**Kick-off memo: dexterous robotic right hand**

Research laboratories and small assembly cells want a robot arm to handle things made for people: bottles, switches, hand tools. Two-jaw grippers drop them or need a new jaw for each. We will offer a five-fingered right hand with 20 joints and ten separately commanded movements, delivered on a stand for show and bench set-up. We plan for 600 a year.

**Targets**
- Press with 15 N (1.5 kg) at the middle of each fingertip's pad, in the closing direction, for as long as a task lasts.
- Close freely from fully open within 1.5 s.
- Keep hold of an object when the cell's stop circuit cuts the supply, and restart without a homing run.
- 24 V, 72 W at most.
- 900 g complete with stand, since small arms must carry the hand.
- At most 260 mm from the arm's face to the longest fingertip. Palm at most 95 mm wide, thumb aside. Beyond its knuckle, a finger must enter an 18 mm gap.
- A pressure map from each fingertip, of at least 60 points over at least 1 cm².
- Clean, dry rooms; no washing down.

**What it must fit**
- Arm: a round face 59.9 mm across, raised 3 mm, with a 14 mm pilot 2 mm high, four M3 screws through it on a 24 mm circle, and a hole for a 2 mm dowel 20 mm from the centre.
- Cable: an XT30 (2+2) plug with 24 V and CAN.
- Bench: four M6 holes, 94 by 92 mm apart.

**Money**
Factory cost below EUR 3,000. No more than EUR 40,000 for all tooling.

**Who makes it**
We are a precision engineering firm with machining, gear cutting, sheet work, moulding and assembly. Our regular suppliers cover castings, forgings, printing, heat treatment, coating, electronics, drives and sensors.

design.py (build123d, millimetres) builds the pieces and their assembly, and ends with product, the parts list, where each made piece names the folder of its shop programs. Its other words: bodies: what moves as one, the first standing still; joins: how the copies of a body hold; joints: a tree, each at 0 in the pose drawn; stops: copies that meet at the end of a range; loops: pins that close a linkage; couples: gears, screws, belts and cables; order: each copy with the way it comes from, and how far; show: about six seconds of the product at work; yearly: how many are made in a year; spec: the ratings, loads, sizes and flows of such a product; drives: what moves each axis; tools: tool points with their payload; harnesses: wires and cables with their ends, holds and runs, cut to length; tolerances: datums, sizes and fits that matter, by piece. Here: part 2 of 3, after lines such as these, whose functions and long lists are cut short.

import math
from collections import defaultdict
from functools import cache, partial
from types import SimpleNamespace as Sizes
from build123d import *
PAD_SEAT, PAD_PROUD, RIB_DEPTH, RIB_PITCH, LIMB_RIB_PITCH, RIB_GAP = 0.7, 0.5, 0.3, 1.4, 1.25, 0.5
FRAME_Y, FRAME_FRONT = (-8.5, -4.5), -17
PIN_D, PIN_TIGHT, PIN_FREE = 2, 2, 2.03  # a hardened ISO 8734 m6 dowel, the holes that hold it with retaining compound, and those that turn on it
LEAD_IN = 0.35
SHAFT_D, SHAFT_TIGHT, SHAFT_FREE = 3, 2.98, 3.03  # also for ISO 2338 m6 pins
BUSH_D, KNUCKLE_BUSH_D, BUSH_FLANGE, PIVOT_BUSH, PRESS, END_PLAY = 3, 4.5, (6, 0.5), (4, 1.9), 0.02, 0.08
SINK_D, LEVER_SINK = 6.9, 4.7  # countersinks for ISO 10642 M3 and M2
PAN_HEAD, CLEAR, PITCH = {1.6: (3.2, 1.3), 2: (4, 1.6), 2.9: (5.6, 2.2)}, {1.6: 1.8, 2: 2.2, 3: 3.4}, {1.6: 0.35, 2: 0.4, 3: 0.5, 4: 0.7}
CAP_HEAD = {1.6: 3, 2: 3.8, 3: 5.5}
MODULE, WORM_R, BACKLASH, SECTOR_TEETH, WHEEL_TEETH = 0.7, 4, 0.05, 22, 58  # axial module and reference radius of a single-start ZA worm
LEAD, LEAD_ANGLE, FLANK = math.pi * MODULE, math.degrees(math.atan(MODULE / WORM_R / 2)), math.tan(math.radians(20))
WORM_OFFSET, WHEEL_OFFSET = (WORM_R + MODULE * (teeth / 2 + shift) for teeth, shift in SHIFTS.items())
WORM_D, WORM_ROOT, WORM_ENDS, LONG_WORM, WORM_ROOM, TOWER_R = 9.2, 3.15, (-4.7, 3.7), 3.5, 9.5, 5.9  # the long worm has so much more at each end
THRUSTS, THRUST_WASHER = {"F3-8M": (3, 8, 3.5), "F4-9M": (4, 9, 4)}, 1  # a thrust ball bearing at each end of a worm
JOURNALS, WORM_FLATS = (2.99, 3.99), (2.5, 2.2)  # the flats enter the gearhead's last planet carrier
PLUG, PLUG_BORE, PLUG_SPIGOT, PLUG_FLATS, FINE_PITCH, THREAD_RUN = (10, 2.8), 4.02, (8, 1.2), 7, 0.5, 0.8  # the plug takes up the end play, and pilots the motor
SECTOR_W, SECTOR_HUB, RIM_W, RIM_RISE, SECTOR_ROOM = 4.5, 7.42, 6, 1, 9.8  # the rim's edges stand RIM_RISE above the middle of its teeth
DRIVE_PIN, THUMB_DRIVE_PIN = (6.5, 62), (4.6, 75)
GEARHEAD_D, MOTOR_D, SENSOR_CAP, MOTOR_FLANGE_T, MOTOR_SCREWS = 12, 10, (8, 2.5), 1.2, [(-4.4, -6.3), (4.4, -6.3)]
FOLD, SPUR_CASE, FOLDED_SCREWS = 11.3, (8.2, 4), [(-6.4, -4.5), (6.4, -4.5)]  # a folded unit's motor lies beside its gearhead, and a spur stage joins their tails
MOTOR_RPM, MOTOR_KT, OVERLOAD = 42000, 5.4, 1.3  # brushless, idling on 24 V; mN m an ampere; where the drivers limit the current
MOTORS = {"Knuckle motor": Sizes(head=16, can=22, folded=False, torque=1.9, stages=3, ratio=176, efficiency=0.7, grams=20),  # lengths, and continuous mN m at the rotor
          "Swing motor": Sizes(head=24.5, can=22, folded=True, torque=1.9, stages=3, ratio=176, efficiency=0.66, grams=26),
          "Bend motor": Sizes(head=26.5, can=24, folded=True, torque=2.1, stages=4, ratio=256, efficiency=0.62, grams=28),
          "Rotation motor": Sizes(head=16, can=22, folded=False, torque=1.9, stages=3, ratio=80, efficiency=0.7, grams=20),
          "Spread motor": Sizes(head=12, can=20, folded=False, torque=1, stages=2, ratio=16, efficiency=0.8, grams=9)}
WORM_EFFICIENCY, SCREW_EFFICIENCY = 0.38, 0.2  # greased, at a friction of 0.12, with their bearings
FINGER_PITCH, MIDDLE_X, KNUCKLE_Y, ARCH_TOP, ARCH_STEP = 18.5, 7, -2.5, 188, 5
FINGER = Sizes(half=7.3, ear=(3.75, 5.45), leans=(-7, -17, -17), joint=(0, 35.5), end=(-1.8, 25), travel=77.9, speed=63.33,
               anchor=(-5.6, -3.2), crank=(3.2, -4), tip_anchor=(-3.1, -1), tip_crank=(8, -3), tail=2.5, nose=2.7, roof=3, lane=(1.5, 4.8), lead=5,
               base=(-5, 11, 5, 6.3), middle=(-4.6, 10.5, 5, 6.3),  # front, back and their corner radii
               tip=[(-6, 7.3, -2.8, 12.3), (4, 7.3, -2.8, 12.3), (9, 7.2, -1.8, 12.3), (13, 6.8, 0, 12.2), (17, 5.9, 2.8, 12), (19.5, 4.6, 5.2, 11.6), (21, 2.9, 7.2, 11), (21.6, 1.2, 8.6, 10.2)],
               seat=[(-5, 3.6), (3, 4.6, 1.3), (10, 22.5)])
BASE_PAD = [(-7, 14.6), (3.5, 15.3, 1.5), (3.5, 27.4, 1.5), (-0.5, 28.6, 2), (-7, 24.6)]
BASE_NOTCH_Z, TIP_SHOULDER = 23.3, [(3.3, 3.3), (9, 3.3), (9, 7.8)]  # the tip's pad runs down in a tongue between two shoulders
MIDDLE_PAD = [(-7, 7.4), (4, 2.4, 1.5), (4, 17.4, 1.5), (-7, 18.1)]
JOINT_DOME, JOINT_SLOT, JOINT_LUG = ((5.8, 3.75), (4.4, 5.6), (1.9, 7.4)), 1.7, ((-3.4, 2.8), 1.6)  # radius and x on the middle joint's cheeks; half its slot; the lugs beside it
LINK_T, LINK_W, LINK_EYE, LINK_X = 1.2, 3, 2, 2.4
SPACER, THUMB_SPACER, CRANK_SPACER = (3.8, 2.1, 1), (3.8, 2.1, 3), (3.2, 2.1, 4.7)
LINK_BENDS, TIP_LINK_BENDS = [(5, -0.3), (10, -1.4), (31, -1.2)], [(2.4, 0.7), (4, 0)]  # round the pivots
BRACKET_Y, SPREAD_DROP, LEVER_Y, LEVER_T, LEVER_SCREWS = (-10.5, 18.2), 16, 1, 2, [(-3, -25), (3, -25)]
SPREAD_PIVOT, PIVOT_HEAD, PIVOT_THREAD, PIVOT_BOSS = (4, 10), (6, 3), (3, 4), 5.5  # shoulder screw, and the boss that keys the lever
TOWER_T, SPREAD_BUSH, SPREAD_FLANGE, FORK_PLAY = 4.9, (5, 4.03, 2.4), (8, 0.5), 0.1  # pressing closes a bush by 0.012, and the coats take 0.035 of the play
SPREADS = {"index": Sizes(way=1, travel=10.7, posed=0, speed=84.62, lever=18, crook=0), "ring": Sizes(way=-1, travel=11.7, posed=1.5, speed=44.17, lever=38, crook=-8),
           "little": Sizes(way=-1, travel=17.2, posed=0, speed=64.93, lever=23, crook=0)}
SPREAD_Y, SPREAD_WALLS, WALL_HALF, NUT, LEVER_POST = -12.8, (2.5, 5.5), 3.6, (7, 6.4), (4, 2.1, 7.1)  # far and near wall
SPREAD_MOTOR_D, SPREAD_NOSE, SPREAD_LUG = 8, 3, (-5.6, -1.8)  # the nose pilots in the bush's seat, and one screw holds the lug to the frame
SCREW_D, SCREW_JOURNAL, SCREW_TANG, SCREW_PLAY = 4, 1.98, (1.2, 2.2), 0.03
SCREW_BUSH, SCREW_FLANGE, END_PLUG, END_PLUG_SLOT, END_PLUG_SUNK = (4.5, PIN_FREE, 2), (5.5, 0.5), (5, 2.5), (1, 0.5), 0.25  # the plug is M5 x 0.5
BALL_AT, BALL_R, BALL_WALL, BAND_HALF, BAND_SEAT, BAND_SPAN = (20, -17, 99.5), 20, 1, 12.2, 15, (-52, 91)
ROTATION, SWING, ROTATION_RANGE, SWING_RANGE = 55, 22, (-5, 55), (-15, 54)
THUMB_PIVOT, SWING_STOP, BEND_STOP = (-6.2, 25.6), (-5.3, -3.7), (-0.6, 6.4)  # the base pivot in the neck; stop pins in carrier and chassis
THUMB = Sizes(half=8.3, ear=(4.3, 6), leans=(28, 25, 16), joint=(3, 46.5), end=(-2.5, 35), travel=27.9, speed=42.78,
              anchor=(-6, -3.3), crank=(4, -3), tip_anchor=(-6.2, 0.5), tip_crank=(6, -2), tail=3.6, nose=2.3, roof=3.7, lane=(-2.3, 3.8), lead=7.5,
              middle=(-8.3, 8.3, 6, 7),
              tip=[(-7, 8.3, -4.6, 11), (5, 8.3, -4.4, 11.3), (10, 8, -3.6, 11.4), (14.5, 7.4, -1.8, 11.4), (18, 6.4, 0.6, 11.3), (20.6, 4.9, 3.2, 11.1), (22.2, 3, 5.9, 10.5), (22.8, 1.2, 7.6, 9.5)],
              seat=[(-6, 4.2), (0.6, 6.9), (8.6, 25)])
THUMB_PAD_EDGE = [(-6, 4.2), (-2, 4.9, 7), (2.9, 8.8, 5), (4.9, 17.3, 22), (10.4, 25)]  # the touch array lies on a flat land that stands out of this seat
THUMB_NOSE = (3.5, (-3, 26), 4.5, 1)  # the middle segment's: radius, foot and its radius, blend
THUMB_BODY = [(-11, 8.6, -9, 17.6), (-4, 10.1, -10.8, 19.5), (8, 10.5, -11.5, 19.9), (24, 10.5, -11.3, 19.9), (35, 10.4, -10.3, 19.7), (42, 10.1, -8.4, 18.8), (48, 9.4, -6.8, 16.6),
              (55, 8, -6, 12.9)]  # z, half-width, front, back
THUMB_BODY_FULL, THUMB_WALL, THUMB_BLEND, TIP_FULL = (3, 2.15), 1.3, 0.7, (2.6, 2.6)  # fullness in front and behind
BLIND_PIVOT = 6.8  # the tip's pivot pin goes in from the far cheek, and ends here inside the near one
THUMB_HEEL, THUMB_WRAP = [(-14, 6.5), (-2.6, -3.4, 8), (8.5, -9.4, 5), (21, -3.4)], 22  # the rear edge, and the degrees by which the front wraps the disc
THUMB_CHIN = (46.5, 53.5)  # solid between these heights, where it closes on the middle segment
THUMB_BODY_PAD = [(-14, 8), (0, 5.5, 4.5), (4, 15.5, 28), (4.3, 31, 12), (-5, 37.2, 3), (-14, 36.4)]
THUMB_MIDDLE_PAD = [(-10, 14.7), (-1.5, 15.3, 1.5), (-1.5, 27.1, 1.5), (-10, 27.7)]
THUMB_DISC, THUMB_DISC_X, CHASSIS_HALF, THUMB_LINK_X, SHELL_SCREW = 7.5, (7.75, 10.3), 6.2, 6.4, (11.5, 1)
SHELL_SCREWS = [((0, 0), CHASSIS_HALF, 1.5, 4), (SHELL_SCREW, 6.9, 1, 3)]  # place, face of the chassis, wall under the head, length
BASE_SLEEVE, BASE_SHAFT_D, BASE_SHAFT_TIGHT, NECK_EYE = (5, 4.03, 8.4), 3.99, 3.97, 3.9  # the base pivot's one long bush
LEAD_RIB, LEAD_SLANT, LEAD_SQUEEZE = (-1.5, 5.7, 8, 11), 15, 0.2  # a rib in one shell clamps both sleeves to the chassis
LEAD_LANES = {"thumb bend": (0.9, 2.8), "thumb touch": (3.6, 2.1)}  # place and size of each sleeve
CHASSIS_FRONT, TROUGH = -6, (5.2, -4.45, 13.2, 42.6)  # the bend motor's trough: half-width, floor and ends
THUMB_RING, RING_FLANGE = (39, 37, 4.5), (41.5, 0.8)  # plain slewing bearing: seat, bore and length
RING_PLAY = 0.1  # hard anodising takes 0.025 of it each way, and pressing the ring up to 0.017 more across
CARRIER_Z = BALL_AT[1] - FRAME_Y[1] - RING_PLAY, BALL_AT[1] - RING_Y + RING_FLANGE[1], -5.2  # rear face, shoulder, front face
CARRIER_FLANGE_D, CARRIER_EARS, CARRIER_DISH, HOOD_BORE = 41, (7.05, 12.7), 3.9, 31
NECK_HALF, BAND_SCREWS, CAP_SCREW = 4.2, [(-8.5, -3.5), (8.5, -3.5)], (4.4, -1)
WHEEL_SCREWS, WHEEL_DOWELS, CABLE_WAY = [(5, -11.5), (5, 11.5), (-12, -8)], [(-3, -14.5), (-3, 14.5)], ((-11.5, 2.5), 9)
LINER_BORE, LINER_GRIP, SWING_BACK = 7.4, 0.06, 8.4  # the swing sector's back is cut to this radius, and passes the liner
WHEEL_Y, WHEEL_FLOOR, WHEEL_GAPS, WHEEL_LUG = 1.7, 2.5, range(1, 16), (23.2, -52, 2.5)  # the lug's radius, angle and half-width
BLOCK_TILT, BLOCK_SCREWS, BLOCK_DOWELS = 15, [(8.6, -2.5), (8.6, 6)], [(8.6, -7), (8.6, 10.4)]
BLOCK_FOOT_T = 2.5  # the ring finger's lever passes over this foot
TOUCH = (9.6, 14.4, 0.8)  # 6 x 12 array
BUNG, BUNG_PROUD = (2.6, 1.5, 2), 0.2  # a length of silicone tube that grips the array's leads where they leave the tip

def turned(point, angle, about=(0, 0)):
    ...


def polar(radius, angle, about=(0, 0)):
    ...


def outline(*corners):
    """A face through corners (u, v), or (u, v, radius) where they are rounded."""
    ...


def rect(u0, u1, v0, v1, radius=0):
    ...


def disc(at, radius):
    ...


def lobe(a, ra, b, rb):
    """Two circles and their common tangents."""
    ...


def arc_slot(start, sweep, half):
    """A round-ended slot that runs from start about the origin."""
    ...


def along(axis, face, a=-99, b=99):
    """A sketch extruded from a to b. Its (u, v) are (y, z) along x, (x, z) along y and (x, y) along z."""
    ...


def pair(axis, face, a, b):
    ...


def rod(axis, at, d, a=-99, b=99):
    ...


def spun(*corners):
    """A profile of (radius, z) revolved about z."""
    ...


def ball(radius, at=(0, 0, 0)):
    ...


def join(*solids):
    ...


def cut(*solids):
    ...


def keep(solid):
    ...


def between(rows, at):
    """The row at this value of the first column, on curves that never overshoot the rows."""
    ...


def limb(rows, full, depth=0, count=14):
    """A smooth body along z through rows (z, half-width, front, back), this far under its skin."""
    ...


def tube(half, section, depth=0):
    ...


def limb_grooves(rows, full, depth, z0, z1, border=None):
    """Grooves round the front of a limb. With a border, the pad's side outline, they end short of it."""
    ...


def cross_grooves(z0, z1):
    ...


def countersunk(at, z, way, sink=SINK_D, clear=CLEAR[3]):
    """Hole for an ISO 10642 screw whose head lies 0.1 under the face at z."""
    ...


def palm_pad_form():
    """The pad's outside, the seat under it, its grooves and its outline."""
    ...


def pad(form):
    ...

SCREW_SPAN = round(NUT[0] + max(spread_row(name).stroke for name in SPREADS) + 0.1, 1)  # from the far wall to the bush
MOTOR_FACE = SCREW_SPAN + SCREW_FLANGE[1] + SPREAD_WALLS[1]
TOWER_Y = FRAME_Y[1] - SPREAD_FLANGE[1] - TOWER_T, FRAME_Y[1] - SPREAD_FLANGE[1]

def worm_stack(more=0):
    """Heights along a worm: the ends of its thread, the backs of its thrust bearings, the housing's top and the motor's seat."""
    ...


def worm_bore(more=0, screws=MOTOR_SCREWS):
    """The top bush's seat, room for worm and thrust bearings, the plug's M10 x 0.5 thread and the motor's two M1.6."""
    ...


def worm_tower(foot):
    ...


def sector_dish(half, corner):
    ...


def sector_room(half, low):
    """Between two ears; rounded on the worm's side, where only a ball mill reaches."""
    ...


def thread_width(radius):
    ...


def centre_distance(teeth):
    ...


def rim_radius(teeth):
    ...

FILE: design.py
@cache
def tooth_gap(teeth):
    """The room that the worm's thread sweeps as it rolls through a wheel, so that their flanks touch along lines."""
    pitch, centres, crest = MODULE * teeth / 2, centre_distance(teeth), WORM_ROOM / 2

    def flank(z, radius, side):
        reach, angles = math.sqrt(radius ** 2 - (centres - math.sqrt(crest ** 2 - z * z)) ** 2), []
        for y in (reach * k / 20 for k in range(-20, 21)):
            depth = centres - math.sqrt(radius ** 2 - y * y)
            thread = side * (thread_width(math.hypot(z, depth)) + BACKLASH) / 2 + LEAD * math.atan2(z, depth) / math.tau
            angles.append(side * (math.asin(y / radius) - (y - thread) / pitch))
        return side * math.degrees(max(angles))

    sections = []
    for z in ((RIM_W / 2 + 0.1) * k / 3 for k in range(-3, 4)):
        root, top = centres - math.sqrt(crest ** 2 - z * z), rim_radius(teeth) + 0.1 + 0.03 * z * z
        radii = [root + (top - root) * k / 5 for k in range(6)]
        low, high = ([Vector(*polar(r, flank(z, max(r, root + 0.06), side)), z) for r in radii] for side in (-1, 1))
        lid = Edge.make_three_point_arc(low[-1], (low[-1] + high[-1]) / 2 + Vector(0.2, 0), high[-1])
        sections.append(Wire([Edge.make_spline(low, parameters=list(range(6))), lid, Edge.make_spline(high[::-1], parameters=list(range(6))), Edge.make_line(high[0], low[0])]))
    return Solid.make_loft(sections)


def rim(teeth, gaps, inner, toothed):
    """An arc of a throated worm wheel, from the middle of its first tooth gap to the middle of its last."""
    first, last = (360 * k / teeth for k in (gaps[0], gaps[-1]))
    section = rect(inner, rim_radius(teeth), -RIM_W / 2, RIM_W / 2)
    if toothed:
        section = (section - disc((centre_distance(teeth), 0), WORM_R - MODULE)).face()
    arc = Rot(Z=first) * Solid.revolve(Plane.XZ * section, last - first, Axis.Z)
    return arc.cut(*[Rot(Z=360 * k / teeth) * tooth_gap(teeth) for k in gaps]) if toothed else arc


def sector_gaps(travel):
    return range(-math.ceil((travel + 9) * SECTOR_TEETH / 360), 2)


def sector(corners, travel, stop, drive_pin, toothed, bore=SHAFT_FREE):
    """The two ends of its slot meet a pin in the housing, and are the axis's end stops."""
    with BuildPart() as wheel:
        join(along("z", outline(*[polar(*c) for c in corners], *[polar(7.2, a) for a in (-60, -30, 0, 32)]), -SECTOR_W / 2, SECTOR_W / 2))
        join(rim(SECTOR_TEETH, sector_gaps(travel), 6.3, toothed))
        cut(rod("z", (0, 0), bore), rod("z", polar(*drive_pin), PIN_TIGHT), along("z", arc_slot(turned(stop, -0.3), 0.6 - travel, PIN_D / 2 + 0.06)))
    return wheel.part


@cache
def make_knuckle_sector(toothed=True):
    with BuildPart() as wheel:
        join(sector([(9.3, 56), (9.3, 92), (9.3, 138), (9.3, 185), (8.7, 226), (7.2, 250), (7.2, 275)], FINGER.travel, FINGER.anchor, DRIVE_PIN, toothed))
        join(*pair("z", lobe((0, 0), 2.1, polar(*DRIVE_PIN), 1.9), SECTOR_W / 2, SECTOR_HUB / 2))  # these hubs centre it between the bracket's ears
        cut(rod("z", (0, 0), SHAFT_FREE), rod("z", polar(*DRIVE_PIN), PIN_TIGHT))
    return wheel.part


@cache
def make_swing_sector(toothed=True):
    corners = [(7.2, 60), (7.2, 105), (9, 130), (9, 163), (9, 196), (8.8, 230), (7.2, 255), (7.2, 275)]
    with BuildPart() as wheel:
        join(sector(corners, SWING_RANGE[1] - SWING_RANGE[0], SWING_STOP, THUMB_DRIVE_PIN, toothed))
        cut(along("z", (rect(-12, 0, -12, 12) - disc((0, 0), SWING_BACK)).face()))
    return wheel.part


@cache
def make_bend_sector(toothed=True):
    corners = [(7.2, 65), (7.2, 95), (5, 160), (9, 221), (9, 251), (8.8, 281)]
    return sector(corners, THUMB.travel, (BEND_STOP[0], -BEND_STOP[1]), THUMB_DRIVE_PIN, toothed, BASE_SLEEVE[0])


WHEEL_SEAT = BALL_AT[1] - CARRIER_Z[0] - WHEEL_Y


def motor_way(a=-99, b=99, end=WORM_OFFSET + GEARHEAD_D / 2 + 0.3):
    """Room for the swing motor's flange."""
    near, half = WORM_OFFSET + FOLDED_SCREWS[1][1] - 2.1, FOLDED_SCREWS[1][0] + 2.1
    return along("z", outline((near, -half, 2), (near + 4, -half, 3), (end, -5.8, 5.5), (end, 5.8, 5.5), (near + 4, half, 3), (near, half, 2)), a, b)


@cache
def make_rotation_wheel(toothed=True):
    """Its plate runs on the back of the frame and so closes the slewing bearing; its lug runs between two stop pins."""
    plate, (radius, angle, half) = (WHEEL_SEAT, WHEEL_SEAT + WHEEL_FLOOR), WHEEL_LUG
    ends = [360 * k / WHEEL_TEETH for k in (WHEEL_GAPS[0], WHEEL_GAPS[-1])]
    with BuildPart() as wheel:
        join(rod("z", (0, 0), CARRIER_FLANGE_D, *plate), Rot(Z=angle) * along("z", rect(15, radius + 1.5, -half, half), *plate))
        join(Rot(Z=ends[0]) * Solid.revolve(Plane.XZ * rect(16.5, CARRIER_FLANGE_D / 2 - 0.05, plate[1], -RIM_W / 2), ends[1] - ends[0], Axis.Z))
        join(rim(WHEEL_TEETH, WHEEL_GAPS, 16.5, toothed))
        holes = [(CABLE_WAY[0], CABLE_WAY[1] + 0.3), *[(at, PIN_FREE) for at in WHEEL_DOWELS], *[(at, CLEAR[2]) for at in WHEEL_SCREWS]]
        cut(motor_way(), along("z", lobe((WORM_OFFSET - FOLD, 0), MOTOR_D / 2 + 0.3, (WORM_OFFSET, 0), MOTOR_D / 2 + 0.3)))
        cut(*[rod("z", (x, -y), d) for (x, y), d in holes])
    return wheel.part


@cache
def make_worm_block():
    s, half = worm_stack(LONG_WORM), WHEEL_Y - FRAME_Y[1]
    with BuildPart() as block:
        join(along("z", outline((-half, -half), (half, -half, 3), (half, half, 5.5), (BLOCK_FOOT_T - half, half), (BLOCK_FOOT_T - half, 11), (-half, 11)), s.seat, s.top))
        join(along("z", rect(-half, half, 0, 8.2), s.seat, s.seat + 5))
        cut(rod("x", (-WHEEL_OFFSET, 0), 2 * rim_radius(WHEEL_TEETH) + 0.5), along("x", rect(-9, -2, s.low - 2.3, s.high + 1.9, 1.6)))
        cut(*[Rot(Z=180) * hole for hole in worm_bore(LONG_WORM)], *[rod("x", at, CLEAR[2]) for at in BLOCK_SCREWS], *[rod("x", at, PIN_FREE) for at in BLOCK_DOWELS])
    return block.part


# ---- Fingers
PIVOT_SEAT = BRACKET_Y[0] - 0.1 + SPREAD_PIVOT[1]  # the shoulder screw bottoms here, and leaves the fork unsqueezed


def pivot_boss(width, top):
    half, low = width / 2, -SPREAD_DROP - width / 2
    return outline((-half, top), (-half, low, half), (half, low, half), (half, top))


@cache
def make_knuckle_bracket():
    half, (front, back), seat, pivot = FINGER.half, BRACKET_Y, worm_stack().seat, (0, -SPREAD_DROP)
    fork, foot = (TOWER_Y[0] - SPREAD_FLANGE[1] - FORK_PLAY - KNUCKLE_Y, FRAME_Y[1] - KNUCKLE_Y), LEVER_SCREWS[0][1] - 2.4
    with BuildPart() as bracket:
        join(along("z", outline((-half, front, 2.5), (half, front, 2.5), (half, back, 7), (-half, back, 7)), seat, 3))
        keep(along("x", outline((front, seat), (back, seat), (back, 2.2), (9.5, 2.2, 1.5), (4.8, -5, 4), (-7, -5, 3), (-9, -3.8), (front, -3.8))))
        keep(along("y", outline((-6.2, seat), (6.2, seat), (half, -10.4), (half, 9), (-half, 9), (-half, -10.4))))
        join(Pos(Y=WORM_OFFSET) * worm_tower(-5))
        join(*pair("x", lobe((0, 0), 3.2, FINGER.anchor, 2.5), *FINGER.ear), *pair("x", outline((-7, -2), (-9, -3.8), (-9, -6), (3.2, -6), (3.2, 0), (0, 0)), *FINGER.ear))
        join(*pair("x", rect(3, 9, -6, -1.6), *FINGER.ear))
        cut(*sector_room(FINGER.ear[0], -6.3), *[Pos(Y=WORM_OFFSET) * hole for hole in worm_bore()])
        join(along("x", rect(front, -9.4, -7, -3.8), -FINGER.ear[0], FINGER.ear[0]))  # lip in front of the sector
        join(along("y", outline((-4.2, seat), (-4.2, pivot[1] - 4.2, 4), (4.2, pivot[1] - 4.2, 4), (4.2, seat)), front, fork[0]))
        join(along("y", outline((-5.5, seat), (-5.5, foot, 2), (5.5, foot, 2), (5.5, seat)), fork[1], LEVER_Y))
        join(along("y", pivot_boss(PIVOT_BOSS - 0.1, seat), LEVER_Y, LEVER_Y + LEVER_T))
        cut(along("x", rect(*fork, -30, -10.9)))
        cut(rod("y", pivot, SPREAD_PIVOT[0], front, PIVOT_SEAT), rod("y", pivot, PIVOT_THREAD[0]), *[rod("y", at, 2) for at in LEVER_SCREWS])
        cut(rod("x", (0, 0), SHAFT_TIGHT), rod("x", FINGER.anchor, PIN_TIGHT))
    return bracket.part


def pad_recess(half, section, corners):
    return along("x", outline(*corners), -12, 12).cut(tube(half, section, PAD_SEAT))


def base_notch():
    return along("y", rect(-FINGER.ear[0], FINGER.ear[0], BASE_NOTCH_Z, 40, 1.6), -9, 1)


def joint_domes():
    """The two cheeks of a middle joint. The base segment has their inner part, and the middle segment their crowns."""
    foot, _, crown = JOINT_DOME
    profile = Face(Wire([Edge.make_three_point_arc(*JOINT_DOME), *Wire.make_polygon([crown, (0, crown[1]), (0, foot[1]), foot], close=False).edges()]))
    return [Plane((0, 0, 0), x_dir=(0, 1, 0), z_dir=(side, 0, 0)) * Solid.revolve(Plane.XZ * profile, 360, Axis.Z) for side in (-1, 1)]


@cache
def make_finger_base():
    f, cheek, top = FINGER, FINGER.ear[1] + 0.1, FINGER.joint[1]
    anchor, lug, crank = (turned(at, angle, f.joint) for at, angle in ((f.tip_anchor, 0), (JOINT_LUG[0], 0), (f.crank, f.leans[1] - f.leans[0])))
    with BuildPart() as head:
        join(*[Pos(0, *f.joint) * dome for dome in joint_domes()])
        keep(along("x", outline((-7, top - 7), (0.3, top - 7), (0.3, top), (2.9, top + 7), (-7, top + 7)), -f.ear[1], f.ear[1]))  # the crank pin swings behind it
    with BuildPart() as segment:
        join(tube(f.half, f.base))
        keep(along("x", outline((-6, 0), (3.7, -2.4), (8, 3.4, 3), (12, 4.9), (12, 33.6), (5, 33.6), (-6, 26))))
        cut(along("x", disc(f.joint, 7.5) & outline(f.joint, (2 * crank[0], 2 * crank[1] - top), (12, 30), (12, top))), rod("x", crank, 4.9))
        cut(pad_recess(f.half, f.base, BASE_PAD), base_notch())
        join(rod("x", (0, 0), 9, -f.half, f.half))
        stem = outline((-2.4, 24), (0.3, 24), (0.3, top), (-3.6, top))
        join(head.part, *pair("x", disc(f.joint, 3.1), *f.ear), *pair("x", stem, *f.ear))
        cut(along("x", rect(-9, 15, -9, 11.5), -cheek, cheek), along("y", rect(-cheek, cheek, 0, 13, 2.6), 5, 15), along("z", rect(-4.6, 4.6, -4.1, 0, 1.5), 0, 14))
        cut(along("z", rect(-4.6, 4.6, -3.3, 8.4, 2.6), 0, BASE_NOTCH_Z), along("z", rect(-f.ear[0], f.ear[0], -3.3, 8.4, 2.6)))
        for plate in (lobe(anchor, 2, lug, JOINT_LUG[1]), outline((anchor[0], anchor[1] - 2), (-1.1, anchor[1] - 2), (-1.1, lug[1] + 1.2), (lug[0], lug[1] + 1.2))):
            join(*pair("x", plate, JOINT_SLOT, f.ear[0]))
        cut(rod("x", (0, 0), KNUCKLE_BUSH_D), rod("x", polar(DRIVE_PIN[0], DRIVE_PIN[1] - f.leans[0]), PIN_TIGHT), rod("x", f.joint, BUSH_D), rod("x", anchor, PIN_TIGHT))
    return segment.part


def domed_cheeks(at, radius, inner, outer):
    return [Plane((0, *at), z_dir=(side, 0, 0)) * spun((0, inner), (radius, inner), (radius, outer, 1), (0, outer)) for side in (-1, 1)]


@cache
def make_finger_middle():
    f, cheek = FINGER, FINGER.ear[1] + 0.1
    with BuildPart() as segment:
        join(tube(f.half, f.middle))
        edge = [MIDDLE_PAD[0], MIDDLE_PAD[1][:2]]
        side = outline(edge[0], (-2.2, *between(edge, -2.2)), (-2.2, 0.3), (12, 0.3), (12, 21.8), (9, 21.8), (9, 19, 2.6), (2, 18.8), (-6, 18.8))
        keep(along("x", (side + lobe((2.4, 1.2), 4.3, f.crank, 2.1)).face()))
        join(*joint_domes(), *pair("x", lobe(f.end, 2.6, (1, 17), 3.2), *f.ear))
        cut(pad_recess(f.half, f.middle, MIDDLE_PAD))
        cut(along("y", rect(-cheek, cheek, -12, 6.2, 2.1), -9, 6.8), along("z", rect(-f.ear[0], f.ear[0], -3, 8.8, 2.6)))
        cut(rod("x", (0, 0), PIN_TIGHT), rod("x", f.crank, PIN_TIGHT), rod("x", f.end, BUSH_D))
    return segment.part


def pad_edge(digit):
    return THUMB_PAD_EDGE if digit is THUMB else digit.seat


def before_seat(digit):
    """What lies on the pad's side of a tip."""
    edge = pad_edge(digit)
    return [*edge, (edge[-1][0], 30), (-9, 30), (-9, edge[0][1])]


def seat_plane(digit):
    """On the pad's seat, at the middle of the touch array."""
    start, end = (Vector(0, *p[:2]) for p in digit.seat[1:])
    way = (end - start).normalized()
    return Plane(start + way * (TOUCH[1] / 2 + 0.6), x_dir=(1, 0, 0), z_dir=Vector(1, 0, 0).cross(way))


def array_room(digit, low, high):
    return seat_plane(digit) * along("z", rect(-TOUCH[0] / 2 - 0.1, TOUCH[0] / 2 + 0.1, -TOUCH[1] / 2 - 0.1, TOUCH[1] / 2 + 0.1, 3), low, high)


def tip_shoulders():
    return [along("y", outline(*[(side * x, z) for x, z in TIP_SHOULDER]), -9, 9) for side in (-1, 1)]

def tip(digit):
    (slot, ear), back, edge = FINGER.ear, digit.tip[0][3], pad_edge(digit)
    with BuildPart() as segment:
        join(along("x", lobe((0, 0), digit.nose, digit.tip_crank, digit.tail), -12, 12))
        join(along("x", outline((-digit.nose, 0), (digit.tip_crank[0], -2.3), (16, -2.3), (16, 30), (edge[-1][0], 30), *edge[::-1]), -12, 12))
        join(*tip_shoulders() if digit is FINGER else [array_room(digit, -2, 0)])
        keep(limb(digit.tip, TIP_FULL))
        if digit is FINGER:  # a low boss gives the pivot pin its wall
            join(rod("x", (0, 0), 4.6, 0.3 - digit.half, digit.half - 0.3))
        cut(along("z", rect(-ear - 0.1, ear + 0.1, -9, 6.5, 1.6), -9, digit.roof), along("z", rect(-slot, slot, 0, back - 1.4, 2.6), -9, digit.roof))
        cut(rod("z", digit.lane, BUNG[0], 0, 20))  # for the touch array's leads
        cut(rod("x", (0, 0), PIN_TIGHT, -12, 12 if digit is FINGER else BLIND_PIVOT), rod("x", digit.tip_crank, PIN_TIGHT))
    return segment.part


@cache
def make_finger_tip():
    return tip(FINGER)


def tube_pad_form(half, section, corners, notch=None):
    heights = [c[1] for c in corners]
    crest = tube(half, section, -PAD_PROUD) & along("x", outline(*corners))
    return crest - notch if notch else crest, tube(half, section, PAD_SEAT), Compound(cross_grooves(min(heights) + 0.9, max(heights) - 1.2)).cut(tube(half, section, RIB_DEPTH - PAD_PROUD)).solids(), corners


def tip_pad_form(digit):
    crest = limb(digit.tip, TIP_FULL, -RIB_DEPTH) & along("x", outline(*before_seat(digit)))
    pocket = array_room(digit, -2, TOUCH[2])
    grooves = limb_grooves(digit.tip, TIP_FULL, -RIB_DEPTH, digit.seat[1][1] + 1.1, digit.tip[-3][0] - 0.4, before_seat(digit) if digit is THUMB else None)
    return crest.cut(*tip_shoulders()) if digit is FINGER else crest, pocket, grooves, before_seat(digit)


PAD_FORMS = {"finger_base_pad": lambda: tube_pad_form(FINGER.half, FINGER.base, BASE_PAD, base_notch()),
             "finger_middle_pad": lambda: tube_pad_form(FINGER.half, FINGER.middle, MIDDLE_PAD),
             "thumb_middle_pad": lambda: tube_pad_form(THUMB.half, THUMB.middle, THUMB_MIDDLE_PAD),
             "finger_tip_pad": lambda: tip_pad_form(FINGER),
             "thumb_tip_pad": lambda: tip_pad_form(THUMB),
             "thumb_body_pad": lambda: thumb_pad_form(),
             "palm_pad": palm_pad_form}


@cache
def make_finger_base_pad():
    return pad(PAD_FORMS["finger_base_pad"]())


@cache
def make_finger_middle_pad():
    return pad(PAD_FORMS["finger_middle_pad"]())


@cache
def make_finger_tip_pad():
    return pad(PAD_FORMS["finger_tip_pad"]())


def pins(digit):
    """Centres of a digit's two joints and of the ends of its two links, from its base pivot."""
    base, middle, end = digit.leans
    joint = turned(digit.joint, base)
    last = turned(digit.end, middle, joint)
    return Sizes(joint=joint, end=last, link=(digit.anchor, turned(digit.crank, middle, joint)),
                 tip_link=(turned(digit.tip_anchor, base, joint), turned(digit.tip_crank, end, last)))


def link(ends, bends=()):
    length, half = math.dist(*ends), LINK_W / 2
    line = [(0, 0), *bends, (length, 0)]
    with BuildPart() as bar:
        join(*[rod("z", (x, 0), 2 * LINK_EYE, 0, LINK_T) for x in (0, length)])
        join(along("z", outline(*[(x, y - half) for x, y in line], *[(x, y + half) for x, y in line[::-1]]), 0, LINK_T))
        cut(*[rod("z", (x, 0), PIN_FREE) for x in (0, length)])
    return bar.part


@cache
def make_finger_link():
    return link(pins(FINGER).link, LINK_BENDS)


@cache
def make_finger_tip_link():
    return link(pins(FINGER).tip_link, TIP_LINK_BENDS)


@cache
def make_thumb_link():
    return link(pins(THUMB).link)


@cache
def make_thumb_tip_link():
    return link(pins(THUMB).tip_link)


def lever(name):
    (x, z), knee = (SPREADS[name].crook, -SPREAD_DROP - SPREADS[name].lever), LEVER_SCREWS[0][1] - 3
    heel = [(-3.2, z + 3.2, 2), (x - 3.2, z + 3.2, 2)] if x else []
    with BuildPart() as arm:
        join(along("z", outline((-5.3, -11.7, 1), (-5.3, knee, 3), *heel, (x - 3.2, z - 3.2, 2), (3.2, z - 3.2, 2 - x), (5.3, knee, 3), (5.3, -11.7, 1)), 0, LEVER_T))
        cut(along("z", pivot_boss(PIVOT_BOSS, 0)), rod("z", (x, z), 2), *[countersunk(at, 0, 1, LEVER_SINK, CLEAR[2]) for at in LEVER_SCREWS])
    return arm.part


@cache
def make_index_lever():
    return lever("index")


@cache
def make_ring_lever():
    return lever("ring")


@cache
def make_little_lever():
    return lever("little")


@cache
def make_spread_nut():
    """Its fork takes the lever's post close beside the screw, and rides in the frame's slot."""
    fork = LEVER_POST[0] / 2 + 0.02
    with BuildPart() as nut:
        join(along("y", rect(-NUT[0] / 2, NUT[0] / 2, 0.03 - NUT[1] / 2, NUT[1] / 2 - 0.03, 1.4), -3.1, FRAME_Y[0] - SPREAD_Y + 2))
        cut(rod("x", (0, 0), SCREW_D), along("z", rect(-fork, fork, 2.5, 9)))
    return nut.part


def screw_profile():
    """From the far journal over the thread to the tang; z = 0 is the inner face of the far wall."""
    journal, thread, first, last = SCREW_JOURNAL / 2, SCREW_D / 2, SCREW_PLAY - END_PLUG_SUNK, SCREW_SPAN
    start, end = END_PLUG_SLOT[1] - END_PLUG[1] - END_PLUG_SUNK, MOTOR_FACE - SPREAD_NOSE + 0.1 + SCREW_TANG[1]
    return [(journal - 0.2, start), (journal, start + LEAD_IN), (journal, first), (thread - LEAD_IN, first), (thread, first + LEAD_IN), (thread, last), (journal, last), (journal, end)]


@cache
def make_lead_screw():
    profile = screw_profile()
    end = profile[-1][1]
    with BuildPart() as screw:
        join(spun((0, profile[0][1]), *profile, (0, end)))
        cut(*pair("y", rect(-2, 2, end - SCREW_TANG[1], end), SCREW_TANG[0] / 2, 2))
    return screw.part


def sleeve(d, bore, length):
    with BuildPart() as ring:
        with BuildSketch():
            Circle(d / 2)
            Circle(bore / 2, mode=Mode.SUBTRACT)
        extrude(amount=length)
    return ring.part


def bush(seat, bore, length, flange=None):
    """Pressed into its seat, lead-in first."""
    r, inner = (seat + PRESS) / 2, bore / 2
    foot = [(inner, -flange[1]), (flange[0] / 2, -flange[1]), (flange[0] / 2, 0)] if flange else [(inner, 0)]
    with BuildPart() as ring:
        join(spun(*foot, (r, 0), (r, length - LEAD_IN), (r - 0.1, length), (inner, length)))
    return ring.part


BUSH_L, KNUCKLE_BUSH_L = FINGER.ear[1] - FINGER.ear[0], FINGER.half - FINGER.ear[1] - END_PLAY
KNUCKLE_SHAFT_L, THUMB_SHAFT_L, THUMB_JOINT_SHAFT_L = 2 * (FINGER.half + BUSH_FLANGE[1] + END_PLAY), 2 * CHASSIS_HALF, 17.4


@cache
def make_joint_bush():
    return bush(BUSH_D, PIN_FREE, BUSH_L)


@cache
def make_pivot_bush():
    return bush(PIVOT_BUSH[0], SHAFT_FREE, PIVOT_BUSH[1])


@cache
def make_spread_bush():
    return bush(*SPREAD_BUSH, SPREAD_FLANGE)


@cache
def make_screw_bush():
    return bush(*SCREW_BUSH, SCREW_FLANGE)


@cache
def make_end_plug():
    """The lead screw's far bearing. Screwed in with thread lock until it touches, and eased by a sixteenth of a turn."""
    (d, length), (wide, deep) = END_PLUG, END_PLUG_SLOT
    with BuildPart() as plug:
        join(sleeve(d, PIN_FREE, length))
        cut(along("x", rect(-wide / 2, wide / 2, length - deep, length)))
    return plug.part


@cache
def make_base_sleeve():
    return bush(*BASE_SLEEVE)


LINER_L = CARRIER_Z[2] - CARRIER_Z[0] + WHEEL_FLOOR


def liner_profile():
    outer, inner = (CABLE_WAY[1] + LINER_GRIP) / 2, LINER_BORE / 2
    return [(inner + 0.4, 0), (outer, 0), (outer, LINER_L - LEAD_IN), (outer - 0.1, LINER_L), (inner + 0.4, LINER_L), (inner, LINER_L - 0.8), (inner, 0.8)]


@cache
def make_cable_liner():
    """Keeps the thumb's leads off the edges of carrier and wheel."""
    with BuildPart() as liner:
        join(spun(*liner_profile()))
    return liner.part


@cache
def make_thumb_ring():
    return bush(*THUMB_RING, RING_FLANGE)


@cache
def make_crank_spacer():
    return sleeve(*CRANK_SPACER)


@cache
def make_link_spacer():
    return sleeve(*SPACER)


@cache
def make_thumb_link_spacer():
    return sleeve(*THUMB_SPACER)


@cache
def make_lever_post():
    return sleeve(*LEVER_POST)


@cache
def make_knuckle_bush():
    return bush(KNUCKLE_BUSH_D, SHAFT_FREE, KNUCKLE_BUSH_L, BUSH_FLANGE)


def shaft_profile(length, d):
    return [(d / 2 - 0.15, length / 2), (d / 2, length / 2 - 0.3), (d / 2, 0.3 - length / 2), (d / 2 - 0.15, -length / 2)]


def shaft(length, thread, d=SHAFT_D):
    """A pivot that takes a screw in each end."""
    with BuildPart() as pivot:
        join(spun((thread / 2, length / 2), *shaft_profile(length, d), (thread / 2, -length / 2)))
    return pivot.part


@cache
def make_knuckle_shaft():
    return shaft(KNUCKLE_SHAFT_L, 2)


@cache
def make_thumb_base_shaft():
    return shaft(THUMB_SHAFT_L, 1.6, BASE_SHAFT_D)


@cache
def make_thumb_joint_shaft():
    return shaft(THUMB_JOINT_SHAFT_L, 2)


# ---- Thumb
CARRIER_JOURNAL = THUMB_RING[1] - RING_PLAY


@cache
def make_thumb_carrier():
    (rear, shoulder, front), journal, flange = CARRIER_Z, CARRIER_JOURNAL / 2, CARRIER_FLANGE_D / 2
    with BuildPart() as carrier:
        join(spun((0, rear), (journal - 0.3, rear), (journal, rear + 0.5), (journal, shoulder), (flange, shoulder), (flange, front - 0.6), (18.1, front - 0.6), (18.1, front), (0, front)))
        join(Pos(X=WORM_OFFSET) * worm_tower(front))
        hood = spun((0, front), (18.1, front), (18.1, 5.2, 8), (HOOD_BORE / 2 + 1, worm_stack().top), (0, worm_stack().top))
        hollow = disc((0, 0), HOOD_BORE / 2) & rect(-BALL_R, WORM_OFFSET, -BALL_R, BALL_R)
        join(hood & along("z", (rect(0, BALL_R, -BAND_HALF, BAND_HALF) - hollow).face()))  # it closes the ball under the end of the band
        join(*pair("y", outline((-7.8, front), (6.6, front), (6.6, 1, 2), (2, 4, 3), (-2, 4, 3), (-7.8, 0.2, 2)), *CARRIER_EARS))
        cut(Rot(Z=-90) * sector_dish(CARRIER_DISH, 2.1), *[Rot(Z=-90) * Pos(Y=WORM_OFFSET) * hole for hole in worm_bore(screws=FOLDED_SCREWS)])
        cut(motor_way(rear, worm_stack().seat, 30), rod("z", *CABLE_WAY, rear, front))
        cut(rod("y", (0, 0), PIVOT_BUSH[0]), rod("y", SWING_STOP, PIN_TIGHT), *[rod("y", (side * CAP_SCREW[0], CAP_SCREW[1]), 1.6) for side in (-1, 1)])
        cut(*[rod("z", at, 2, rear, rear + 6.8) for at in WHEEL_SCREWS], *[rod("z", at, PIN_TIGHT) for at in WHEEL_DOWELS])
    return carrier.part


THUMB_ANCHOR = turned(THUMB.anchor, 0, THUMB_PIVOT)
BEND_PIN = polar(THUMB_DRIVE_PIN[0], THUMB.leans[0] - THUMB_DRIVE_PIN[1], THUMB_PIVOT)
SWING_PIN = polar(THUMB_DRIVE_PIN[0], THUMB_DRIVE_PIN[1] - SWING_RANGE[0])


@cache
def make_thumb_neck():
    hub, slot = CARRIER_EARS[0] - 0.05, SECTOR_W / 2 + 0.05
    with BuildPart() as neck:
        join(along("x", outline((-hub, -5), (hub, -5), (hub, 9, 3), (1.5, BAND_SEAT), (-1.2, 22.5), THUMB_PIVOT, (-12.5, 20.5), (-9.5, 17, 2), (-9.5, 12), (-hub, 9)), -NECK_HALF, NECK_HALF))
        keep(along("y", lobe((0, 0), NECK_HALF, (0, 40), NECK_HALF)))
        join(*[along("x", lobe(THUMB_PIVOT, NECK_EYE, at, 2.2), -NECK_HALF, NECK_HALF) for at in (THUMB_ANCHOR, BEND_PIN)])
        join(along("z", lobe(BAND_SCREWS[0], 2.3, BAND_SCREWS[1], 2.3), BAND_SEAT - 2.4, BAND_SEAT))
        join(rod("x", THUMB_ANCHOR, 4, 0.05 - THUMB_LINK_X, THUMB_LINK_X - 0.05))
        cut(along("x", rect(-slot, slot, -9, 7.8)), along("y", rect(-slot, slot, 17.2, 40)))
        cut(rod("y", (0, 0), SHAFT_TIGHT), rod("y", SWING_PIN, PIN_TIGHT), *[rod("z", at, 1.6) for at in BAND_SCREWS])
        cut(rod("x", THUMB_PIVOT, BASE_SLEEVE[0]), rod("x", THUMB_ANCHOR, PIN_TIGHT), rod("x", BEND_PIN, PIN_TIGHT))
    return neck.part


@cache
def make_ball_band():
    with BuildPart() as band:
        join(ball(BALL_R))
        keep(along("y", outline((0, 0), polar(40, 90 - BAND_SPAN[1]), (30, 40), polar(50, 90 - BAND_SPAN[0])), -BAND_HALF, BAND_HALF))
        cut(ball(BALL_R - BALL_WALL) & along("z", rect(-30, 30, -30, 30), -30, BAND_SEAT))
        cut(along("z", outline((-6.7, -14), (6.7, -14), (6.7, -8.5, 1), (4.6, -7, 1), (4.6, 3, 1.6), (-3, 3, 1), (-5, 7, 1.6), (-11, 7, 2), (-11, 0.5, 2), (-4.6, 0.5, 1), (-4.6, -7, 1), (-6.7, -8.5, 1))))
        for at in BAND_SCREWS:
            cut(rod("z", at, CLEAR[1.6]), rod("z", at, 3.7, BAND_SEAT + 1.2, 30))
    return band.part


CAP_SEAT, CAP_LAND = CARRIER_EARS[1] + 4.6, 0.5  # the land blunts its rim


def ball_cap(side):
    at = (side * CAP_SCREW[0], CAP_SCREW[1])
    with BuildPart() as cap:
        join(Solid.make_sphere(BALL_R))
        keep(along("y", rect(side * 0.15, side * 25, CARRIER_Z[2], 25), CARRIER_EARS[1], 25))
        keep(rod("y", (0, 0), 2 * math.sqrt(BALL_R ** 2 - (CARRIER_EARS[1] + CAP_LAND) ** 2)))
        cut(rod("y", at, CLEAR[1.6]), rod("y", at, 3.7, CAP_SEAT, 30))
    return cap.part


@cache
def make_left_ball_cap():
    return ball_cap(-1)


@cache
def make_right_ball_cap():
    return ball_cap(1)


@cache
def make_thumb_chassis():
    t, seat, at_worm = THUMB, -worm_stack().seat, Pos(Y=WORM_OFFSET) * Rot(Y=180)
    anchor, back, boss = turned(t.tip_anchor, 0, t.joint), WORM_OFFSET + 6, SHELL_SCREWS[1][1]
    half, floor, first, last = TROUGH
    with BuildPart() as chassis:
        side = outline((-3.4, 0), (3, -2.2), (6.2, -3.2), (back, -3.2), (back, seat), (3, seat), (3, 40), (4.6, 46), (-3.4, 46), (CHASSIS_FRONT, last + 0.8),
                       (CHASSIS_FRONT, SECTOR_ROOM + 0.5), (-3.4, 6, 3))
        join(*[along("x", face, -CHASSIS_HALF, CHASSIS_HALF) for face in (side, disc((0, 0), 3.8), lobe(t.joint, 3.3, anchor, 2.3))])
        keep(along("z", outline((-CHASSIS_HALF, -9), (CHASSIS_HALF, -9), (CHASSIS_HALF, back, 6), (-CHASSIS_HALF, back, 6))))
        join(at_worm * worm_tower(0), rod("x", SHELL_SCREW, 4.4, -boss, boss), at_worm * along("z", lobe(FOLDED_SCREWS[0], 1.7, FOLDED_SCREWS[1], 1.7), -seat, 5 - seat))
        cut(*sector_room(t.ear[0], -9))
        cut(along("y", rect(-half, half, first, last, 1.6), floor, back), along("y", rect(-t.ear[0], t.ear[0], 36, 60), floor, back))
        cut(along("y", rect(-t.ear[0], t.ear[0], last + 0.8, 60, 1.6)), *[at_worm * hole for hole in worm_bore(screws=FOLDED_SCREWS)])
        cut(rod("x", (0, 0), BASE_SHAFT_TIGHT), rod("x", t.joint, PIVOT_BUSH[0]), rod("x", anchor, PIN_TIGHT), rod("x", BEND_STOP, PIN_TIGHT), rod("x", SHELL_SCREW, 1.6))
    return chassis.part


@cache
def thumb_body(depth):
    return limb(THUMB_BODY, THUMB_BODY_FULL, depth, 14)


THUMB_PAD_SEAT = 0.5


def lead_lane(name):
    y, d = LEAD_LANES[name]
    return Pos(-CHASSIS_HALF - d / 2, y, sum(LEAD_RIB[2:]) / 2) * Rot(X=LEAD_SLANT)


def lead_rib():
    grooves = [lead_lane(name) * along("z", rect(LEAD_SQUEEZE - d / 2, 5, -d / 2 - 0.3, d / 2 + 0.3, d / 2 + 0.25), -5, 5) for name, (_, d) in LEAD_LANES.items()]
    return along("x", rect(*LEAD_RIB), -CHASSIS_HALF - 0.3, -20).cut(*grooves)


@cache
def thumb_skin():
    """Both shells in one, and solid: notched round the joint's discs, and with rounded rims."""
    notch, wrap = THUMB_DISC + 0.3, THUMB_WRAP
    corner = THUMB.joint[0] + notch, THUMB.joint[1] - notch * math.tan(math.radians(45 + wrap / 2))
    with BuildPart() as skin:
        join(thumb_body(0))
        keep(along("x", outline(*THUMB_HEEL, (21, THUMB_CHIN[1] - 2), (corner[0], THUMB_CHIN[1], 1.6), (*corner, notch), (*polar(16, 180 - wrap, corner), 3), (-14, 39)), -20, 20))
        fillet([edge for face in skin.faces().filter_by(GeomType.BSPLINE, reverse=True) for edge in face.edges().filter_by(GeomType.LINE, reverse=True)], THUMB_BLEND)
    return skin.part


def thumb_shell(side):
    solid = THUMB_CHIN[0]
    middle = Pos(0, *THUMB.joint) * Rot(X=THUMB.leans[1] - THUMB.leans[0]) * tube(THUMB.half, THUMB.middle, -0.3)
    bosses = [rod("x", at, 5.6, side * face, side * 20) for at, face, *_ in SHELL_SCREWS] + [lead_rib()] * (side < 0)
    with BuildPart() as shell:
        join(thumb_skin())
        keep(along("x", rect(-20, 30, -20, 60), side * 0.05, side * 20))
        cut(thumb_body(THUMB_WALL).cut(*bosses, along("z", rect(-20, 20, -20, 30), solid, 60)))
        cut(middle & along("x", rect(THUMB.joint[0], 20, solid - 1, 60)))
        cut(along("x", outline(*THUMB_BODY_PAD), -15, 15).cut(thumb_body(THUMB_PAD_SEAT)))
        cut(along("x", outline((-10.7, -3), (-4, -3), (-4, 10), (-6.1, 10)), 0, side * (THUMB_LINK_X + LINK_T + 0.15)))  # room for the link to swing
        cut(along("x", outline((-9.6, -3), (-4, -3), (-4, 4.8, 1.6), (-6.9, 4.8, 1.6)), 0, side * 8.15))  # and for its pin
        for at, face, wall, _ in SHELL_SCREWS:
            cut(rod("x", at, CLEAR[1.6]), rod("x", at, 3.5, side * (face + wall), side * 20))
    return shell.part


@cache
def make_left_thumb_shell():
    return thumb_shell(1)


@cache
def make_right_thumb_shell():
    return thumb_shell(-1)


def thumb_pad_form():
    proud = PAD_SEAT + PAD_PROUD - THUMB_PAD_SEAT
    crest = thumb_body(-proud) & along("x", outline(*THUMB_BODY_PAD))
    return crest, thumb_body(THUMB_PAD_SEAT), limb_grooves(THUMB_BODY, THUMB_BODY_FULL, -proud, 9.1, 35.4, THUMB_BODY_PAD), THUMB_BODY_PAD


@cache
def make_thumb_middle():
    t, (inner, outer), (slot, ear) = THUMB, THUMB_DISC_X, FINGER.ear
    with BuildPart() as nose:
        join(along("x", lobe(t.end, *THUMB_NOSE[:3]), -ear, ear))
        fillet(nose.edges().filter_by(Axis.X, reverse=True), THUMB_NOSE[3])
    with BuildPart() as segment:
        join(tube(t.half, t.middle))
        keep(along("x", outline((-10, 7.6), (-6, 7.6), (-3, 2), (10, 2), (10, 30.1), (7, 30.1), (5.5, 28, 2), (-1, 28.4), (-10, 28.4))))
        cut(pad_recess(t.half, t.middle, THUMB_MIDDLE_PAD), rod("x", turned(t.tip_crank, t.leans[2] - t.leans[1], t.end), 2 * t.tail + 0.6))
        join(*domed_cheeks((0, 0), THUMB_DISC, inner, outer), *pair("x", disc((0, 0), THUMB_DISC) & rect(-4, 9, 2, 9), CHASSIS_HALF, inner))
        join(nose.part)
        cut(along("z", rect(-CHASSIS_HALF - 0.1, CHASSIS_HALF + 0.1, -12, 4.8, 1.6), -9, 7.6), along("z", rect(-t.ear[0], t.ear[0], -6.5, 6.5, 2.6), -9, 17))
        cut(along("z", rect(-slot, slot, -4.4, 6.5, 2.6)))
        cut(rod("x", (0, 0), SHAFT_TIGHT), rod("x", t.crank, PIN_TIGHT), rod("x", t.end, BUSH_D), *pair("x", disc((0, 0), 3), THUMB_JOINT_SHAFT_L / 2, 20))
    return segment.part


@cache
def make_thumb_tip():
    return tip(THUMB)


@cache
def make_thumb_body_pad():
    return pad(PAD_FORMS["thumb_body_pad"]())


@cache
def make_thumb_middle_pad():
    return pad(PAD_FORMS["thumb_middle_pad"]())


@cache
def make_thumb_tip_pad():
    return pad(PAD_FORMS["thumb_tip_pad"]())


# ---- Bought parts
OUTPUT_Z = -PLUG_SPIGOT[1] - 0.4


def motor_screws(kind):
    return FOLDED_SCREWS if MOTORS[kind].folded else MOTOR_SCREWS


def motor_tail(kind):
    """At the sensor end of the motor's can, which runs from there along z."""
    m = MOTORS[kind]
    return Pos(0, -FOLD, m.can - m.head) * Rot(Y=180) if m.folded else Pos(Z=-m.head - m.can)


@cache
def make_gear_motor(kind):
    """Built to order with no output shaft or bearing: the worm carries its last planet carrier. The recess in its face takes the worm plug's spigot,
    and two screws in its flange hold it and clock its leads."""
    m, (cap, cap_l), (case, case_l), pilot, floor = MOTORS[kind], SENSOR_CAP, SPUR_CASE, PLUG_SPIGOT[0] / 2 + 0.03, OUTPUT_Z - WORM_FLATS[1]
    with BuildPart() as motor:
        join(rod("z", (0, 0), GEARHEAD_D, -m.head, 0))
        if m.folded:
            join(along("z", lobe((0, 0), MOTOR_D / 2, (0, -FOLD), case / 2), -m.head - case_l, -m.head))
        join(motor_tail(kind) * spun((0, 0), (cap / 2, 0), (cap / 2, cap_l), (MOTOR_D / 2, cap_l), (MOTOR_D / 2, m.can), (0, m.can)))
        join(*[along("z", lobe((0, 0), GEARHEAD_D / 2 - 0.5, at, 1.7), -MOTOR_FLANGE_T, 0) for at in motor_screws(kind)])
        cut(spun((0, 0), (pilot, 0), (pilot, OUTPUT_Z), (3.03, OUTPUT_Z), (3.03, floor), (0, floor)), *[rod("z", at, 1.7, -MOTOR_FLANGE_T, 0) for at in motor_screws(kind)])
    return motor.part


@cache
def make_motor_output(d, journal, flats, face):
    """The hub of a gearhead's last planet carrier; the flats slide in it, so it takes no thrust."""
    with BuildPart() as output:
        join(rod("z", (0, 0), d, face - flats[1] + 0.05, face))
        cut(rod("z", (0, 0), journal + 0.1) & along("z", rect(-d, d, -flats[0] / 2 - 0.04, flats[0] / 2 + 0.04)))
    return output.part


SPREAD_OUTPUT = 3.2, SPREAD_NOSE - 0.3  # diameter and face


@cache
def make_spread_motor():
    """Its lug lies on the frame's plate, and takes the motor's torque."""
    m, radius, nose, room, floor = MOTORS["Spread motor"], SPREAD_MOTOR_D / 2, SCREW_BUSH[0] / 2 - 0.015, SPREAD_OUTPUT[0] / 2 + 0.03, SPREAD_OUTPUT[1] - SCREW_TANG[1]
    plate = FRAME_Y[0] - SPREAD_Y
    with BuildPart() as motor:
        join(spun((0, -m.head - m.can), (radius, -m.head - m.can, 0.5), (radius, 0), (nose, 0), (nose, SPREAD_NOSE), (room, SPREAD_NOSE), (room, floor), (0, floor)))
        join(along("y", lobe((0, SPREAD_LUG[1]), 1.6, SPREAD_LUG, 1.6), plate - MOTOR_FLANGE_T, plate))
        cut(rod("y", SPREAD_LUG, CLEAR[1.6]))
    return motor.part


@cache
def make_pivot_screw():
    (d, length), (head, high), (thread, thread_l) = SPREAD_PIVOT, PIVOT_HEAD, PIVOT_THREAD
    with BuildPart() as screw:
        join(rod("z", (0, 0), head, length, length + high), rod("z", (0, 0), d - 0.02, 0, length), rod("z", (0, 0), thread, -thread_l, 0))
        chamfer(screw.edges().filter_by(GeomType.CIRCLE).sort_by(Axis.Z)[-1], 0.3)
        cut(along("z", outline(*[polar(1.15, a) for a in range(0, 360, 60)]), length + 1, length + high))
    return screw.part


@cache
def make_thrust_washer(size, outer):
    """The shaft washer, or the housing washer with the balls."""
    bore, d, height = size
    with BuildPart() as washer:
        if outer:
            join(sleeve(d, bore + 0.2, THRUST_WASHER), sleeve(d - 0.4, bore + 0.4, height - THRUST_WASHER - 0.02))
        else:
            join(Pos(Z=height - THRUST_WASHER) * sleeve(d - 0.2, bore, THRUST_WASHER))
    return washer.part


@cache
def make_touch_array():
    with BuildPart() as array:
        with BuildSketch():
            RectangleRounded(*TOUCH[:2], 3)
        extrude(amount=TOUCH[2])
    return array.part


@cache
def make_dowel(d, length):
    with BuildPart() as dowel:
        join(rod("z", (0, 0), d, 0, length))
        chamfer(dowel.edges().filter_by(GeomType.CIRCLE), d / 10)
    return dowel.part


@cache
def make_screw(standard, d, length):
    with BuildPart() as screw:
        join(rod("z", (0, 0), d, -length, 0))
        if standard in ("ISO7045", "TAPPING"):
            across, high = PAN_HEAD[d]
            join(spun((0, 0), (across / 2, 0), (across / 2, high, high * 0.6), (0, high)))
            cut(*[Rot(Z=a) * along("z", rect(-d / 2, d / 2, -d / 9, d / 9), high * 0.4, high) for a in (0, 90)])
        else:
            top = d if standard == "ISO4762" else 0
            join(rod("z", (0, 0), CAP_HEAD[d], 0, d) if top else spun((0, 0), (1.12 * d, 0), (d / 2, -0.62 * d), (0, -0.62 * d)))
            cut(along("z", outline(*[polar(0.42 * d, a) for a in range(0, 360, 60)]), top - 0.44 * d, top))
    return screw.part


# ---- Where each copy stands, what it moves with, and when it goes in
PLACES, BODIES, SHAPES, PIECES = defaultdict(list), defaultdict(list, palm=[]), {}, {}
JOINS, JOINTS, STOPS, LOOPS, COUPLES, DRIVES, ORDER, FRAMES = [], [], [], [], [], [], [], {}
WORLD, X, Y, Z = Location(), Vector(1, 0, 0), Vector(0, 1, 0), Vector(0, 0, 1)
ACROSS = Location(Plane.YZ)


def spot(frame, *point):
    return [round(v, 4) for v in (frame * Pos(Vector(*point))).position]


def heading(frame, way):
    return [round(v, 6) for v in (frame * Pos(way)).position - frame.position]


def put(piece, place, body="palm"):
    PLACES[piece].append(place)
    BODIES[body].append(name := f"{piece}-{len(PLACES[piece])}")
    return name


def step(steps, copies, frame=None, way=None, travel=20):
    steps.append({"put": [copies] if isinstance(copies, str) else list(copies)} | ({"from": heading(frame, way), "travel": travel} if way else {}))


def group(name, steps):
    ORDER.append({"group": name, "steps": steps})
    return "@" + name


def facing(frame, at, way):
    return frame * Location(Plane(at, z_dir=way))


def screw(standard, d, length, frame, at, way, body="palm"):
    size = f"{'' if standard == 'TAPPING' else 'M'}{d}x{length}"
    piece = {"ISO7045": "Pan screw", "ISO4762": "Cap screw", "ISO10642": "Countersunk screw", "TAPPING": "Stand screw"}[standard] + " " + size
    piece += "" if standard == "TAPPING" else ", thread lock"
    PIECES[piece], SHAPES[piece] = {"bought": f"{standard} {size}", "finish": "stainless steel"}, lambda: make_screw(standard, d, length)
    return put(piece, facing(frame, at, way), body)


def pin(steps, length, frame, middle, way, body, host, d=PIN_D):
    """A dowel that is fast in every cheek that it passes. The thin ones are a tap fit, which spares their thin cheeks, and are bonded with wicking retaining compound."""
    piece = f"Dowel {d}x{length}" + ", retaining compound" * (d == PIN_D)
    PIECES[piece] = {"bought": f"hardened dowel pin {d} m6 x {length}, steel, ISO 8734", "material": "steel", "finish": "steel"}
    SHAPES[piece] = partial(make_dowel, d, length)
    JOINS.append([name := put(piece, facing(frame, middle, way) * Pos(Z=-length / 2), body), host, "glue" if d == PIN_D else "press"])
    step(steps, name, frame, way, length + 8)
    return name


def press(steps, piece, frame, at, way, body, host, travel=6):
    JOINS.append([name := put(piece, facing(frame, at, -way), body), host, "press"])
    step(steps, name, frame, way, travel)
    return name


def hinge(name, on, moves, frame, at, axis, span=None):
    JOINTS.append({"name": name, "type": "hinge", "on": on, "moves": moves, "at": spot(frame, *at), "axis": heading(frame, axis)} | ({"range": list(span)} if span else {}))


def stops(joint, *pairs):
    """The copies that meet at the low and the high end of a joint's range."""
    span = next(j["range"] for j in JOINTS if j["name"] == joint)
    STOPS.extend({"joint": joint, "at": at, "between": list(between)} for at, between in zip(span, pairs))


def output_torque(kind):
    return MOTORS[kind].torque * MOTORS[kind].ratio * MOTORS[kind].efficiency / 1000

def drive(joint, kind, motor, gearing, speed, seat):
    """Rated at the motor's continuous torque; at rest the worm or screw holds, without current."""
    torque = output_torque(kind) * gearing
    DRIVES.append({"joint": joint, "by": motor, "rated": round(torque, 2), "peak": round(OVERLOAD * torque, 2), "speed": speed})
    FRAMES[joint] = Sizes(kind=kind, motor=motor[0], tail=seat * motor_tail(kind))


def worm_drive(steps, joint, kind, frame, housing, body, wheel, teeth, turn, speed, fit_wheel=None):
    """A worm between two thrust bearings, in a bush and a plug, and the motor behind it. In frame the wheel lies toward -y, turned by turn degrees.
    With fit_wheel the wheel goes in first, and the worm is screwed past it."""
    long, rotor = teeth == WHEEL_TEETH, joint + " worm"
    s, meshed = worm_stack(LONG_WORM * long), Rot(Z=90 - turn * teeth)
    seat = frame * Pos(Z=s.seat) * Rot(Z=180 * long)
    press(steps, "Pivot bush", frame, (0, 0, s.top), Z, body, housing)
    spindle = put("Long worm" if long else "Worm", frame * meshed, rotor)
    top, low = ([put(f"Bearing {size} {washer} washer", facing(frame, (0, 0, z), way), on) for washer, on in (("shaft", rotor), ("housing", body))]
                for size, z, way in zip(THRUSTS, (s.roof, s.floor), (-Z, Z)))
    if fit_wheel:
        step(steps, top, frame, -Z, 24)
        fit_wheel(steps)
        step(steps, spindle, frame, -Z, 24)
        steps[-1] |= {"lead": LEAD, "at": spot(frame)}
        step(steps, low, frame, -Z, 14)
    else:
        step(aside := [], spindle)
        step(aside, top, frame, Z, 14)
        step(aside, low, frame, -Z, 14)
        step(steps, group(rotor + " set", aside), frame, -Z, 32)
    step(steps, plug := put("Worm plug", seat, body), frame, -Z, 12)
    JOINS.append([plug, housing, "glue"])  # thread lock
    step(steps, motor := [put(kind, seat, body), put(kind + " output", seat * meshed, rotor)], frame, -Z, 15)
    if kind == "Bend motor":  # laid into its trough, and slid onto the worm
        steps[-1] = {"put": motor, "path": [heading(frame, (OUTPUT_Z - WORM_FLATS[1]) * Z), heading(frame, 25 * Y)]}
    for at in motor_screws(kind):
        step(steps, screw("ISO4762", 1.6, 4, seat, (*at, -MOTOR_FLANGE_T), -Z, body), frame, -Z, 8)
    hinge(rotor, body, rotor, frame, (0, 0, 0), Z)
    COUPLES.append({"follows": rotor, "drive": joint, "ratio": -teeth, "between": [spindle, wheel]})
    drive(joint, kind, motor, teeth * WORM_EFFICIENCY, speed, seat)


def links(piece, frame, ends, lanes, body):
    angle = math.degrees(math.atan2(ends[1][1] - ends[0][1], ends[1][0] - ends[0][0]))
    return [put(piece, frame * ACROSS * Pos(*ends[0], x) * Rot(Z=angle), body) for x in lanes]


def bushes(steps, piece, frame, at, x, body, host):
    for side in (-1, 1):  # pressing closes their bores, so the pair is reamed again in line
        press(steps, piece, frame, (side * x, *at), side * X, body, host)


def bond(steps, piece, frame, body, *hosts, way=-Y):
    name = put(piece, frame, body)
    JOINS.extend([name, host, "glue"] for host in hosts)
    step(steps, name, frame, way, 20)
    return name
